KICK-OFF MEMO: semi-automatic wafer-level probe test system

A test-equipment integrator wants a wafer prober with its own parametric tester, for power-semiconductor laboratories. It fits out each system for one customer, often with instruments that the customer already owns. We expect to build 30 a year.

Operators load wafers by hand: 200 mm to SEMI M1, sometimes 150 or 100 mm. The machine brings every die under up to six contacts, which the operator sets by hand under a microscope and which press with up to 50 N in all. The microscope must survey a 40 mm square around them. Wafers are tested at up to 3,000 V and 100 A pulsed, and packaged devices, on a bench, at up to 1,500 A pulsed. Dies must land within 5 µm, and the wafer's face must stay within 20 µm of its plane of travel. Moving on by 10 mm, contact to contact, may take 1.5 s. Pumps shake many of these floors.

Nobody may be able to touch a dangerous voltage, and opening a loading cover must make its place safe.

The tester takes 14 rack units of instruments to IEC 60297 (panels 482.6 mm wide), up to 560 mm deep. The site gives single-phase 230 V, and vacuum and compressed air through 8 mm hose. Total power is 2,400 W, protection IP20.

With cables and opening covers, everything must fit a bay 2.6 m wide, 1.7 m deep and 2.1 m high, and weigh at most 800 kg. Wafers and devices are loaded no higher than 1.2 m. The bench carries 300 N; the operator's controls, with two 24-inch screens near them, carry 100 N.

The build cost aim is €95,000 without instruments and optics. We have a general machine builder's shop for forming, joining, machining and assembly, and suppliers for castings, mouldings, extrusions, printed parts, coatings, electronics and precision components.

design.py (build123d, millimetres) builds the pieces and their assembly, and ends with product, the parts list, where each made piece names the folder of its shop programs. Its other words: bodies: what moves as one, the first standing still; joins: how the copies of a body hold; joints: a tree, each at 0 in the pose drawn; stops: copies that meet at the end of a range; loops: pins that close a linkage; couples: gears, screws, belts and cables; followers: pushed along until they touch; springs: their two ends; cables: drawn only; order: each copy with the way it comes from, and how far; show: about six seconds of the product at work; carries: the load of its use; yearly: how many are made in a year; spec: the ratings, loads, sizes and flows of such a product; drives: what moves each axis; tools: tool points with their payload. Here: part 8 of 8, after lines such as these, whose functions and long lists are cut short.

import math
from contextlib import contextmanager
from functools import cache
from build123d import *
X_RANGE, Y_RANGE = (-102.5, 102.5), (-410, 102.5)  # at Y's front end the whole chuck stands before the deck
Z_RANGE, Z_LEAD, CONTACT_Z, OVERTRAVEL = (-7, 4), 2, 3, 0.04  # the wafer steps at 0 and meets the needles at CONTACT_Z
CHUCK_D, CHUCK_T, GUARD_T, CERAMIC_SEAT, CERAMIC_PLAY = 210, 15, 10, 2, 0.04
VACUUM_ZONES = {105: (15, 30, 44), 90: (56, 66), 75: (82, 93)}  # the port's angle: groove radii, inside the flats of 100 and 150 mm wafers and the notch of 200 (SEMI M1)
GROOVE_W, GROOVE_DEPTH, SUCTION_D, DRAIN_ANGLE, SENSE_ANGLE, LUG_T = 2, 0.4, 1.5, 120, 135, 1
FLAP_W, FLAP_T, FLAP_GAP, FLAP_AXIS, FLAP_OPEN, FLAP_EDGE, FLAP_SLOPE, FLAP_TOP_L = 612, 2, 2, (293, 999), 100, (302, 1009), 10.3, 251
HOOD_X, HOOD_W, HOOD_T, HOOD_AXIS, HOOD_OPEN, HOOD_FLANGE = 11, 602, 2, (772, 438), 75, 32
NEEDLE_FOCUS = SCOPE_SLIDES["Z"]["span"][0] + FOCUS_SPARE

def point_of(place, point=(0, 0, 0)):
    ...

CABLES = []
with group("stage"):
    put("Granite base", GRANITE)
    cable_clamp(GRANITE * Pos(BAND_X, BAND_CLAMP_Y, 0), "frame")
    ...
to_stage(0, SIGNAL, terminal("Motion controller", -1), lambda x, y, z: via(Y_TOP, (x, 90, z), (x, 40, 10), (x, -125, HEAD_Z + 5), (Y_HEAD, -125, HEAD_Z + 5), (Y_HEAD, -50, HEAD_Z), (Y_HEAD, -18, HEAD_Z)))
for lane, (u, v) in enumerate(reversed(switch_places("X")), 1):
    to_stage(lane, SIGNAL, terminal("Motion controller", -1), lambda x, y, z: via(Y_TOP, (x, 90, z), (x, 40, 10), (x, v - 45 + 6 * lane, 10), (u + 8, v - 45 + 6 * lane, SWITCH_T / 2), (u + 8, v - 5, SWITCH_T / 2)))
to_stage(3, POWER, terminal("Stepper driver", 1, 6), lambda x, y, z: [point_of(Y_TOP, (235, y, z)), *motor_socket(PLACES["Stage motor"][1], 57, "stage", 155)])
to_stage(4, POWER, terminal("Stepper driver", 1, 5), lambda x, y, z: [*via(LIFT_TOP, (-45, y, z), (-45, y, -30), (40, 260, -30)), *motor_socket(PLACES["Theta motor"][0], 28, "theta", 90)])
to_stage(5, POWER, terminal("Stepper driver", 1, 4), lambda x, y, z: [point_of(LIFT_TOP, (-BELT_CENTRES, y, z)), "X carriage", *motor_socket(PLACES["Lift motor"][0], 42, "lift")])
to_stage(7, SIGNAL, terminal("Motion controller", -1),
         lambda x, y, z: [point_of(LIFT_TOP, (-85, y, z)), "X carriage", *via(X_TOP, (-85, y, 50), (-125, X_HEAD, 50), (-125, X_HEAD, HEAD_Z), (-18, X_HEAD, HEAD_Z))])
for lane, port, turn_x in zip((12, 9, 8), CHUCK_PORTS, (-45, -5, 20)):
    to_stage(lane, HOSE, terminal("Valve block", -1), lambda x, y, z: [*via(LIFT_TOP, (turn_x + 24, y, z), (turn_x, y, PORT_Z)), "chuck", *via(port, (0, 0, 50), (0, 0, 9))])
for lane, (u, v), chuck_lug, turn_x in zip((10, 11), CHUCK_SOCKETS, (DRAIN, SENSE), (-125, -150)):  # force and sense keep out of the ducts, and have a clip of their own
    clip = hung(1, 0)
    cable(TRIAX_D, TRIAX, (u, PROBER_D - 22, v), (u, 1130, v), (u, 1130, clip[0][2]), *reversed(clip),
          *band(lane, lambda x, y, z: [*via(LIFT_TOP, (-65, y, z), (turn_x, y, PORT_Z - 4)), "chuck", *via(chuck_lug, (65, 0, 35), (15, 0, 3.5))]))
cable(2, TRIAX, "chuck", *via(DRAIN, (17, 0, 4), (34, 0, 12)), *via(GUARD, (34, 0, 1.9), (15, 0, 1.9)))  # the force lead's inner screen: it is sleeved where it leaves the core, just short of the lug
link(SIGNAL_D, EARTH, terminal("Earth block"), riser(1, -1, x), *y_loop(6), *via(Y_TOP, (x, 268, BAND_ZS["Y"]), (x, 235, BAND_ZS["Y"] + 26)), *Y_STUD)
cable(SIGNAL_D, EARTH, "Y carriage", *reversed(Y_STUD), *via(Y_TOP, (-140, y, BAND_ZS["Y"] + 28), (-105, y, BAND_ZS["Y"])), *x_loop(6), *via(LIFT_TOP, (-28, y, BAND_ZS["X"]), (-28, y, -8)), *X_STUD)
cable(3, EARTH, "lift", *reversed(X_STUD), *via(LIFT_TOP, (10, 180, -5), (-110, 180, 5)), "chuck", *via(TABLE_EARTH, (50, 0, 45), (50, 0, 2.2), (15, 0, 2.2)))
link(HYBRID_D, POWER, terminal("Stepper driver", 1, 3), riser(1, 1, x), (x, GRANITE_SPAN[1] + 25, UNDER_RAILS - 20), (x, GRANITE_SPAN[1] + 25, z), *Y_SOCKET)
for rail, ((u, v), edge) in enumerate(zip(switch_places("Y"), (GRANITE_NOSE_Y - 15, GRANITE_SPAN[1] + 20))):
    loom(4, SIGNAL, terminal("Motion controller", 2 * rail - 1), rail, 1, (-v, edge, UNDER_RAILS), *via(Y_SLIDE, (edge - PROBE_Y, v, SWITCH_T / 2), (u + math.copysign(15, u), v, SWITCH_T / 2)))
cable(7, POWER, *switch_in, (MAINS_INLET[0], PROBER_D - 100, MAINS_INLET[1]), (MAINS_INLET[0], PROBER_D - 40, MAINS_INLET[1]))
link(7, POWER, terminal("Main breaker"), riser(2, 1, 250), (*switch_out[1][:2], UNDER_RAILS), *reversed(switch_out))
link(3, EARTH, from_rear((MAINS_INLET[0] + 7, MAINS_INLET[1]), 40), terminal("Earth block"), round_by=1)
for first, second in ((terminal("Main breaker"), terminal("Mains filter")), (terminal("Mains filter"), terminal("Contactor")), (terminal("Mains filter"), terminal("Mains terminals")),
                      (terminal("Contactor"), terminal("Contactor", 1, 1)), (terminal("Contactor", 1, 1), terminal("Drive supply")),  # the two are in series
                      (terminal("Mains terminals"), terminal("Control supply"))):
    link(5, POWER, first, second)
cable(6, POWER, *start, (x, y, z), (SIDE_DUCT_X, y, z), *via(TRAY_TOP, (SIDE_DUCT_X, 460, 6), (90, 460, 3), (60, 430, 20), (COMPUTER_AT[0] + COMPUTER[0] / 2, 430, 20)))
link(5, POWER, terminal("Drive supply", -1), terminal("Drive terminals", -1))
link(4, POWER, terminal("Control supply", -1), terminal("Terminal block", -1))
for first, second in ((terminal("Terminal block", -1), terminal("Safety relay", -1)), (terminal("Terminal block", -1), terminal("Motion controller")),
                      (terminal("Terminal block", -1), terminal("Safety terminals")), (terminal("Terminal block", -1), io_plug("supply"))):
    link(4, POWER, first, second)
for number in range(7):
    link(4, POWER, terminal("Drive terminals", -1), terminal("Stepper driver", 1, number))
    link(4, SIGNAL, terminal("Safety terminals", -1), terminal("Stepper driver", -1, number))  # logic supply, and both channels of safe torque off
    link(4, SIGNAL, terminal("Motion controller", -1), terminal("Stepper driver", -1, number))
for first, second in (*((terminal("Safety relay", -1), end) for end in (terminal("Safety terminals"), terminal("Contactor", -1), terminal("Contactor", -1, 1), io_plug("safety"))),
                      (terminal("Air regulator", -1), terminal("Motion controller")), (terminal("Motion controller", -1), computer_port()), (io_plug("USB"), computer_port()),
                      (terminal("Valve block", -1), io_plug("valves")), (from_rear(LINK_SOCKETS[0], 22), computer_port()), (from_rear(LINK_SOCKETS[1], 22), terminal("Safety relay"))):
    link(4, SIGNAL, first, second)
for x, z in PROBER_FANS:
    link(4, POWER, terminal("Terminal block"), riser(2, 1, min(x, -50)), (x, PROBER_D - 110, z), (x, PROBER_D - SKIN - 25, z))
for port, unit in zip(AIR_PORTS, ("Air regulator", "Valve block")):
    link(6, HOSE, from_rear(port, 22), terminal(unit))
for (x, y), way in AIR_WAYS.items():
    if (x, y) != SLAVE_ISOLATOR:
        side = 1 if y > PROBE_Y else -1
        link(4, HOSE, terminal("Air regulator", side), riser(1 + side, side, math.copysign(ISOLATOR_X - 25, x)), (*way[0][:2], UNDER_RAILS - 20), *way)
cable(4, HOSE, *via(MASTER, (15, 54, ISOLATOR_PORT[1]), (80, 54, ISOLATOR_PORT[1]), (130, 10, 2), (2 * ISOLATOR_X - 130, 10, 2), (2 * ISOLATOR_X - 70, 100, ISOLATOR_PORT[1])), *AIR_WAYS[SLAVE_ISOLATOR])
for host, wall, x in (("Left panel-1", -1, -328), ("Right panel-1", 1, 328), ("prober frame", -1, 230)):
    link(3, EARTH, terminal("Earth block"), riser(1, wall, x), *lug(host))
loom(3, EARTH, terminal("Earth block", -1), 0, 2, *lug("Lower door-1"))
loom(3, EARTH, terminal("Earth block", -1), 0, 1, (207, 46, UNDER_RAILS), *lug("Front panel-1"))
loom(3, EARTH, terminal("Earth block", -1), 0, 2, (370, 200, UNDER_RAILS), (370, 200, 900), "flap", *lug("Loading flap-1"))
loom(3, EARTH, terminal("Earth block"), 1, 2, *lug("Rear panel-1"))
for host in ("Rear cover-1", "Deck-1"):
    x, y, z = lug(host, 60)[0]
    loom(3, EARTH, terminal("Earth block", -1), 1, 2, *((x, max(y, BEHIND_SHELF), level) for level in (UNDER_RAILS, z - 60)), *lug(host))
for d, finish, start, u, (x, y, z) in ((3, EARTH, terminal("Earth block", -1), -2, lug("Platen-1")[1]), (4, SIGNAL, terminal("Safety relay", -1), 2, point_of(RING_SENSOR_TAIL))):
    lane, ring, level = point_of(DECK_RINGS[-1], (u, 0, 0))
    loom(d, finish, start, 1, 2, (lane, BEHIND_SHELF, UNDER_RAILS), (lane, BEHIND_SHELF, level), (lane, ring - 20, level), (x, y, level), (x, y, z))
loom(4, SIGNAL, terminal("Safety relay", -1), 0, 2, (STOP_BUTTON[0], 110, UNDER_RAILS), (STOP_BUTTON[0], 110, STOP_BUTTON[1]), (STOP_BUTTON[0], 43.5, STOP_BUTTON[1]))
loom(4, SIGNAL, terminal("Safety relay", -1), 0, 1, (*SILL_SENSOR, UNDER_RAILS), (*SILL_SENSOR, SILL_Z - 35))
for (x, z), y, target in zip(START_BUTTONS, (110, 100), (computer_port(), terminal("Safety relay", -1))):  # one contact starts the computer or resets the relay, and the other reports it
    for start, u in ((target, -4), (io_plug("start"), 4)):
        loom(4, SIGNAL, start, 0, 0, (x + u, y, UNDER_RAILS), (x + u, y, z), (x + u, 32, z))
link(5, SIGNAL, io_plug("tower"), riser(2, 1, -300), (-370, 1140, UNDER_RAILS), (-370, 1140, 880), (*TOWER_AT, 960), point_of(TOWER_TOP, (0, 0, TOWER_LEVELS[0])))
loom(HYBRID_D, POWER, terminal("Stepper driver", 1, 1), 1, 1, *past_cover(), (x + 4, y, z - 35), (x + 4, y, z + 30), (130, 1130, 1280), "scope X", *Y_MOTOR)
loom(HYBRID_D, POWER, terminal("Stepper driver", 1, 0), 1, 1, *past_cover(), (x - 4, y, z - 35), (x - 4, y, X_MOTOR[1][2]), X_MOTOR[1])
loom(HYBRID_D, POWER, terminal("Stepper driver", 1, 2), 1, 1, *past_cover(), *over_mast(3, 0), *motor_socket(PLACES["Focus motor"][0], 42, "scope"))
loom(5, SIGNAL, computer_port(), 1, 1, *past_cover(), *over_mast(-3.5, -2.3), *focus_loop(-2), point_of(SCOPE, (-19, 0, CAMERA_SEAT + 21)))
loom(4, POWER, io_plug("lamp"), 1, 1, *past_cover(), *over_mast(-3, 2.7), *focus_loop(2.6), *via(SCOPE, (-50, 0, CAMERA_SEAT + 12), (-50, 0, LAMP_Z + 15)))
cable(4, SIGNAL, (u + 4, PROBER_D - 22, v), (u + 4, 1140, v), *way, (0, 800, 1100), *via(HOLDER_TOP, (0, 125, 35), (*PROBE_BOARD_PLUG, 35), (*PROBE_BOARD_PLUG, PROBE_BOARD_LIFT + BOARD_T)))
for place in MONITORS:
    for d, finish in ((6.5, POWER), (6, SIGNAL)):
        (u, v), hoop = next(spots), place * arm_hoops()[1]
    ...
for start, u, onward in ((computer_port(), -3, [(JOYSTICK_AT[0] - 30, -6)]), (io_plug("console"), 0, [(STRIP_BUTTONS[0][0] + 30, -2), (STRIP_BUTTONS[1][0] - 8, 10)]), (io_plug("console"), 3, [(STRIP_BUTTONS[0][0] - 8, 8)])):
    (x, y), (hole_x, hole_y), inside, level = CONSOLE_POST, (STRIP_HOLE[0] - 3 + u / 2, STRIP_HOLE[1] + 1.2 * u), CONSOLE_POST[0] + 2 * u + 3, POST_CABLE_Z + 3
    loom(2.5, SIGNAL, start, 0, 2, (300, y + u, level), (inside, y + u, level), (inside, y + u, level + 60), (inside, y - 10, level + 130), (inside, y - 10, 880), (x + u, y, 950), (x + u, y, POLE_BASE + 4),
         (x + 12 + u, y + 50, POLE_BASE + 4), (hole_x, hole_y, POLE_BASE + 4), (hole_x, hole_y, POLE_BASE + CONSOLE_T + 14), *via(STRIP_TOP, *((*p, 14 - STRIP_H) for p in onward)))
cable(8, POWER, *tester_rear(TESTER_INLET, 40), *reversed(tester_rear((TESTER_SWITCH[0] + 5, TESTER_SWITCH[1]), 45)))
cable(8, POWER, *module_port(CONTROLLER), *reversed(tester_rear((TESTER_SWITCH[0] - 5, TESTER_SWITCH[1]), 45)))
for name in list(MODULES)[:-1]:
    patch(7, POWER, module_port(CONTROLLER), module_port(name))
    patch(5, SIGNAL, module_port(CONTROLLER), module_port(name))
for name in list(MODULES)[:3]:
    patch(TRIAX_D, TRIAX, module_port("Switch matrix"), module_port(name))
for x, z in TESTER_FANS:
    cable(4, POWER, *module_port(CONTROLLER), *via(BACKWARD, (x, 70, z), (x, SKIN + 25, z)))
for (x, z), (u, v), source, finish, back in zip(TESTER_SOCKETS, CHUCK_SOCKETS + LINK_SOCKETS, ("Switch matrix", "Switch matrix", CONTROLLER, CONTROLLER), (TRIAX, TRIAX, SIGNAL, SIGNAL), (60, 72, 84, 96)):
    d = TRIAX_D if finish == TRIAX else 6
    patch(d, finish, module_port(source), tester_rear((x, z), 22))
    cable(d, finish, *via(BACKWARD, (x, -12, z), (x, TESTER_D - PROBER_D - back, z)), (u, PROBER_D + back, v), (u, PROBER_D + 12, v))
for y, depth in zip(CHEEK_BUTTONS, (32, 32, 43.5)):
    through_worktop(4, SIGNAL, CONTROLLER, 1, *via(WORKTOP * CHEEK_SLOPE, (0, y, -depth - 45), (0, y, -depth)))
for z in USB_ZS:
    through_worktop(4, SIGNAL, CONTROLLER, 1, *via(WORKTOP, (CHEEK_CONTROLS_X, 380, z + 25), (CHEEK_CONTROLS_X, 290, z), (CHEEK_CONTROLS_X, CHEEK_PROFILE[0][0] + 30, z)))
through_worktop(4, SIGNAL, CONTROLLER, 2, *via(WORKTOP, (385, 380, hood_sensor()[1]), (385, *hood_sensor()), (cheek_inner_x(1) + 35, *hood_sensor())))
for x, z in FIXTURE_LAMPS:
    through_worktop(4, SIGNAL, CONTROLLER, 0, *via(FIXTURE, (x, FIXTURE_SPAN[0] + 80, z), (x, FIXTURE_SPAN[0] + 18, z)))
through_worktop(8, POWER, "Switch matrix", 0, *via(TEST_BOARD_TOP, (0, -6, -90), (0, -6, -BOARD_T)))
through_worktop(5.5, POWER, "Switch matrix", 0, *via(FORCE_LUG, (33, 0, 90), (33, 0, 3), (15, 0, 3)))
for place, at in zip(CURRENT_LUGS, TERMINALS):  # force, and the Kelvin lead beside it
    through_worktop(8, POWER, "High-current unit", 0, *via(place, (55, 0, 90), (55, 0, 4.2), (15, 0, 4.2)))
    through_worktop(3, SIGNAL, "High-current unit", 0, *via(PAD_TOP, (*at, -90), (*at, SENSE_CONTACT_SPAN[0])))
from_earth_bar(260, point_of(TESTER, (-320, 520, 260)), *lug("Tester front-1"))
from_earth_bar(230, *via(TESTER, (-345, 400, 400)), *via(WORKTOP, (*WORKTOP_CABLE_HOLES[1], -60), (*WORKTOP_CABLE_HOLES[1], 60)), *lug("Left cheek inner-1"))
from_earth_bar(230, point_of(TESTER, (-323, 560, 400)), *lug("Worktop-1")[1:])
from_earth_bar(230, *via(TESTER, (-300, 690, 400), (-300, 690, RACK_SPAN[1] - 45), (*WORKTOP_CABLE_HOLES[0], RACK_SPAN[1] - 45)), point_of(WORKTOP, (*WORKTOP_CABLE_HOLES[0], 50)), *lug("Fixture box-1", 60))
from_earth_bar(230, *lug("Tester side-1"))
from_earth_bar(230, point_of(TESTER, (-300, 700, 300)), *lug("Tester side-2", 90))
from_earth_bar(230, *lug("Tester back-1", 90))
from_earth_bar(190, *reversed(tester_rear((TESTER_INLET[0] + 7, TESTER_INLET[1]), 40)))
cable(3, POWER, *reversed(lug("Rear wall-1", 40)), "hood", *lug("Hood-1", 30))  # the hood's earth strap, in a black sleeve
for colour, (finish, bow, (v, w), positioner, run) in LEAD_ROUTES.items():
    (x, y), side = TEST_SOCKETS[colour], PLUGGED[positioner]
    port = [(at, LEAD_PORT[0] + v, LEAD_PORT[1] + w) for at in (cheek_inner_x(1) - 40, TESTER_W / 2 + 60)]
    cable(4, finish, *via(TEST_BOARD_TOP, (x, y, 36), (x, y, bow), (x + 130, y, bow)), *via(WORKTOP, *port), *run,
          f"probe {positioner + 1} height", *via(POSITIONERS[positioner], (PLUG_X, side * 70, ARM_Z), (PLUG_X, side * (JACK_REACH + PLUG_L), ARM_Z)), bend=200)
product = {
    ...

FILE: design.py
    # Rails
    #   230 V 10 A   prober inlet, main switch, breaker, filter, mains terminals: both supplies, computer and monitors; the inlet's earth core goes to the earth block
    #   48 V 10 A    drive supply, behind two contactors in series, and drive terminals: seven stepper drivers, 5 A peak each, each on its own 1 mm2 pair
    #   24 V 5 A     control supply, fused at the terminal block: safety relay, motion controller, IO board, two fans, and by the safety terminals the drivers' logic and encoders
    #   5 V 0.5 A    the computer's USB: camera, joystick; the IO board makes its own 5 V
    #   230 V 16 A   tester inlet, main switch, the test controller's breaker: four instruments; its 24 V feeds fans, lamps and buttons;
    #                the inlet's earth core goes to the earth bar
    # Motors, each with its encoder in one hybrid cable from its driver; all but X and Y have absolute encoders, and need no homing
    #   X 3 A: driver 7, lane 3.  Theta 1 A: driver 6, lane 4.  Z 2 A with brake (the driver's brake output): driver 5, lane 5
    #   Y 3 A: driver 4, over the granite's rear edge.  Microscope X, Y, Z 1.7 A: drivers 1, 2, 3, through the rear cover's grommet
    # Sensors
    #   Y and X read heads (lanes 0, 7), X switches (lanes 1, 2), Y switches and the air switch: motion controller
    #   camera (grommet) and joystick (front post): computer.  Vacuum switch, console buttons and a contact of each start button: IO board inputs
    # Outputs of the IO board: three tower lamps (tower post), three vacuum valves (hoses in lanes 8, 9 and 12), microscope lamp (grommet)
    # Safety: the prober's stop button, the coded sensors of flap and top ring and, over the interlock link, the tester's stop button are on both
    #   channels of the safety relay. By the safety terminals it takes safe torque off from all drivers, it drops both contactors, whose mirror contacts it
    #   watches, and the test controller discharges. Only the power button resets it, and lights while it is set; the computer button goes to the computer's
    #   power input. An open hood blocks the high-voltage and the high-current unit, by the test controller's line to each. Lane 6 earths the stage, and the platen has a lead of its own
    # Test circuit: matrix, test board, three leads, the cores of the probe arms, wafer, chuck top, force lead (lane 10), link cable, matrix.
    #   The drain is read by its own sense lead (lane 11) and the source by the red lead, so no lead's drop is in the reading. Both chuck leads are
    #   triaxial, and the inner screen drives the guard plate. The power probe on the black lead takes 100 A pulsed, which goes from the black socket's
    #   stud to the matrix by a 6 mm2 lead of its own; a plain needle takes 3 A. 1500 A is for the fixture's terminals, each with a force and a sense lead.
    #   The other three arms take loose leads from the spare sockets; the test board's cable has five cores, one for each 4 mm socket
    "cables": CABLES,
    "spec": {"grams": 627000,
             "volts": 230, "watts": 2400, "ip": 20,
             "flows": [{"of": "air", "bar": 1, "bore": SUCTION_D, "in": point_of(port, (0, 0, 7)), "out": point_of(port, (0, CHUCK_T / 2 - 1.5, radii[-1] - CHUCK_D / 2))}
                       for port, radii in zip(CHUCK_PORTS, VACUUM_ZONES.values())]},  # the chuck's zones: the bar is suction
    "show": [{"move": {"stage y": Y_RANGE[0], "chuck z": Z_RANGE[0]}, "seconds": 0.9},  # the chuck comes out from under the deck
             {"move": {"flap": FLAP_OPEN}, "seconds": 0.6}, {"move": {"flap": 0, "hood": HOOD_OPEN}, "seconds": 0.8},  # load, and shut flap and hood
             {"move": {"stage y": 60, "stage x": -90, "chuck z": 0, "microscope z": NEEDLE_FOCUS - CONTACT_Z}, "seconds": 1},
             {"move": {"theta": 6, "stage x": 90, "microscope x": 25, "microscope y": -25}, "seconds": 0.7},  # align, with the wafer in focus
             {"move": {"theta": 0, "stage x": 20, "stage y": 0, "microscope x": 0, "microscope y": 0, "microscope z": NEEDLE_FOCUS}, "seconds": 0.6},
             {"move": {"chuck z": CONTACT_Z + OVERTRAVEL}, "seconds": 0.3}, {"light": True, "seconds": 0.3}, {"move": {"chuck z": 0}, "seconds": 0.2},  # probe a die
             {"move": {"stage x": 0}, "seconds": 0.2}, {"move": {"chuck z": CONTACT_Z + OVERTRAVEL}, "seconds": 0.3},  # and the next
             {"move": {"chuck z": 0, "hood": 0, "microscope z": 0}, "seconds": 0.9}]}
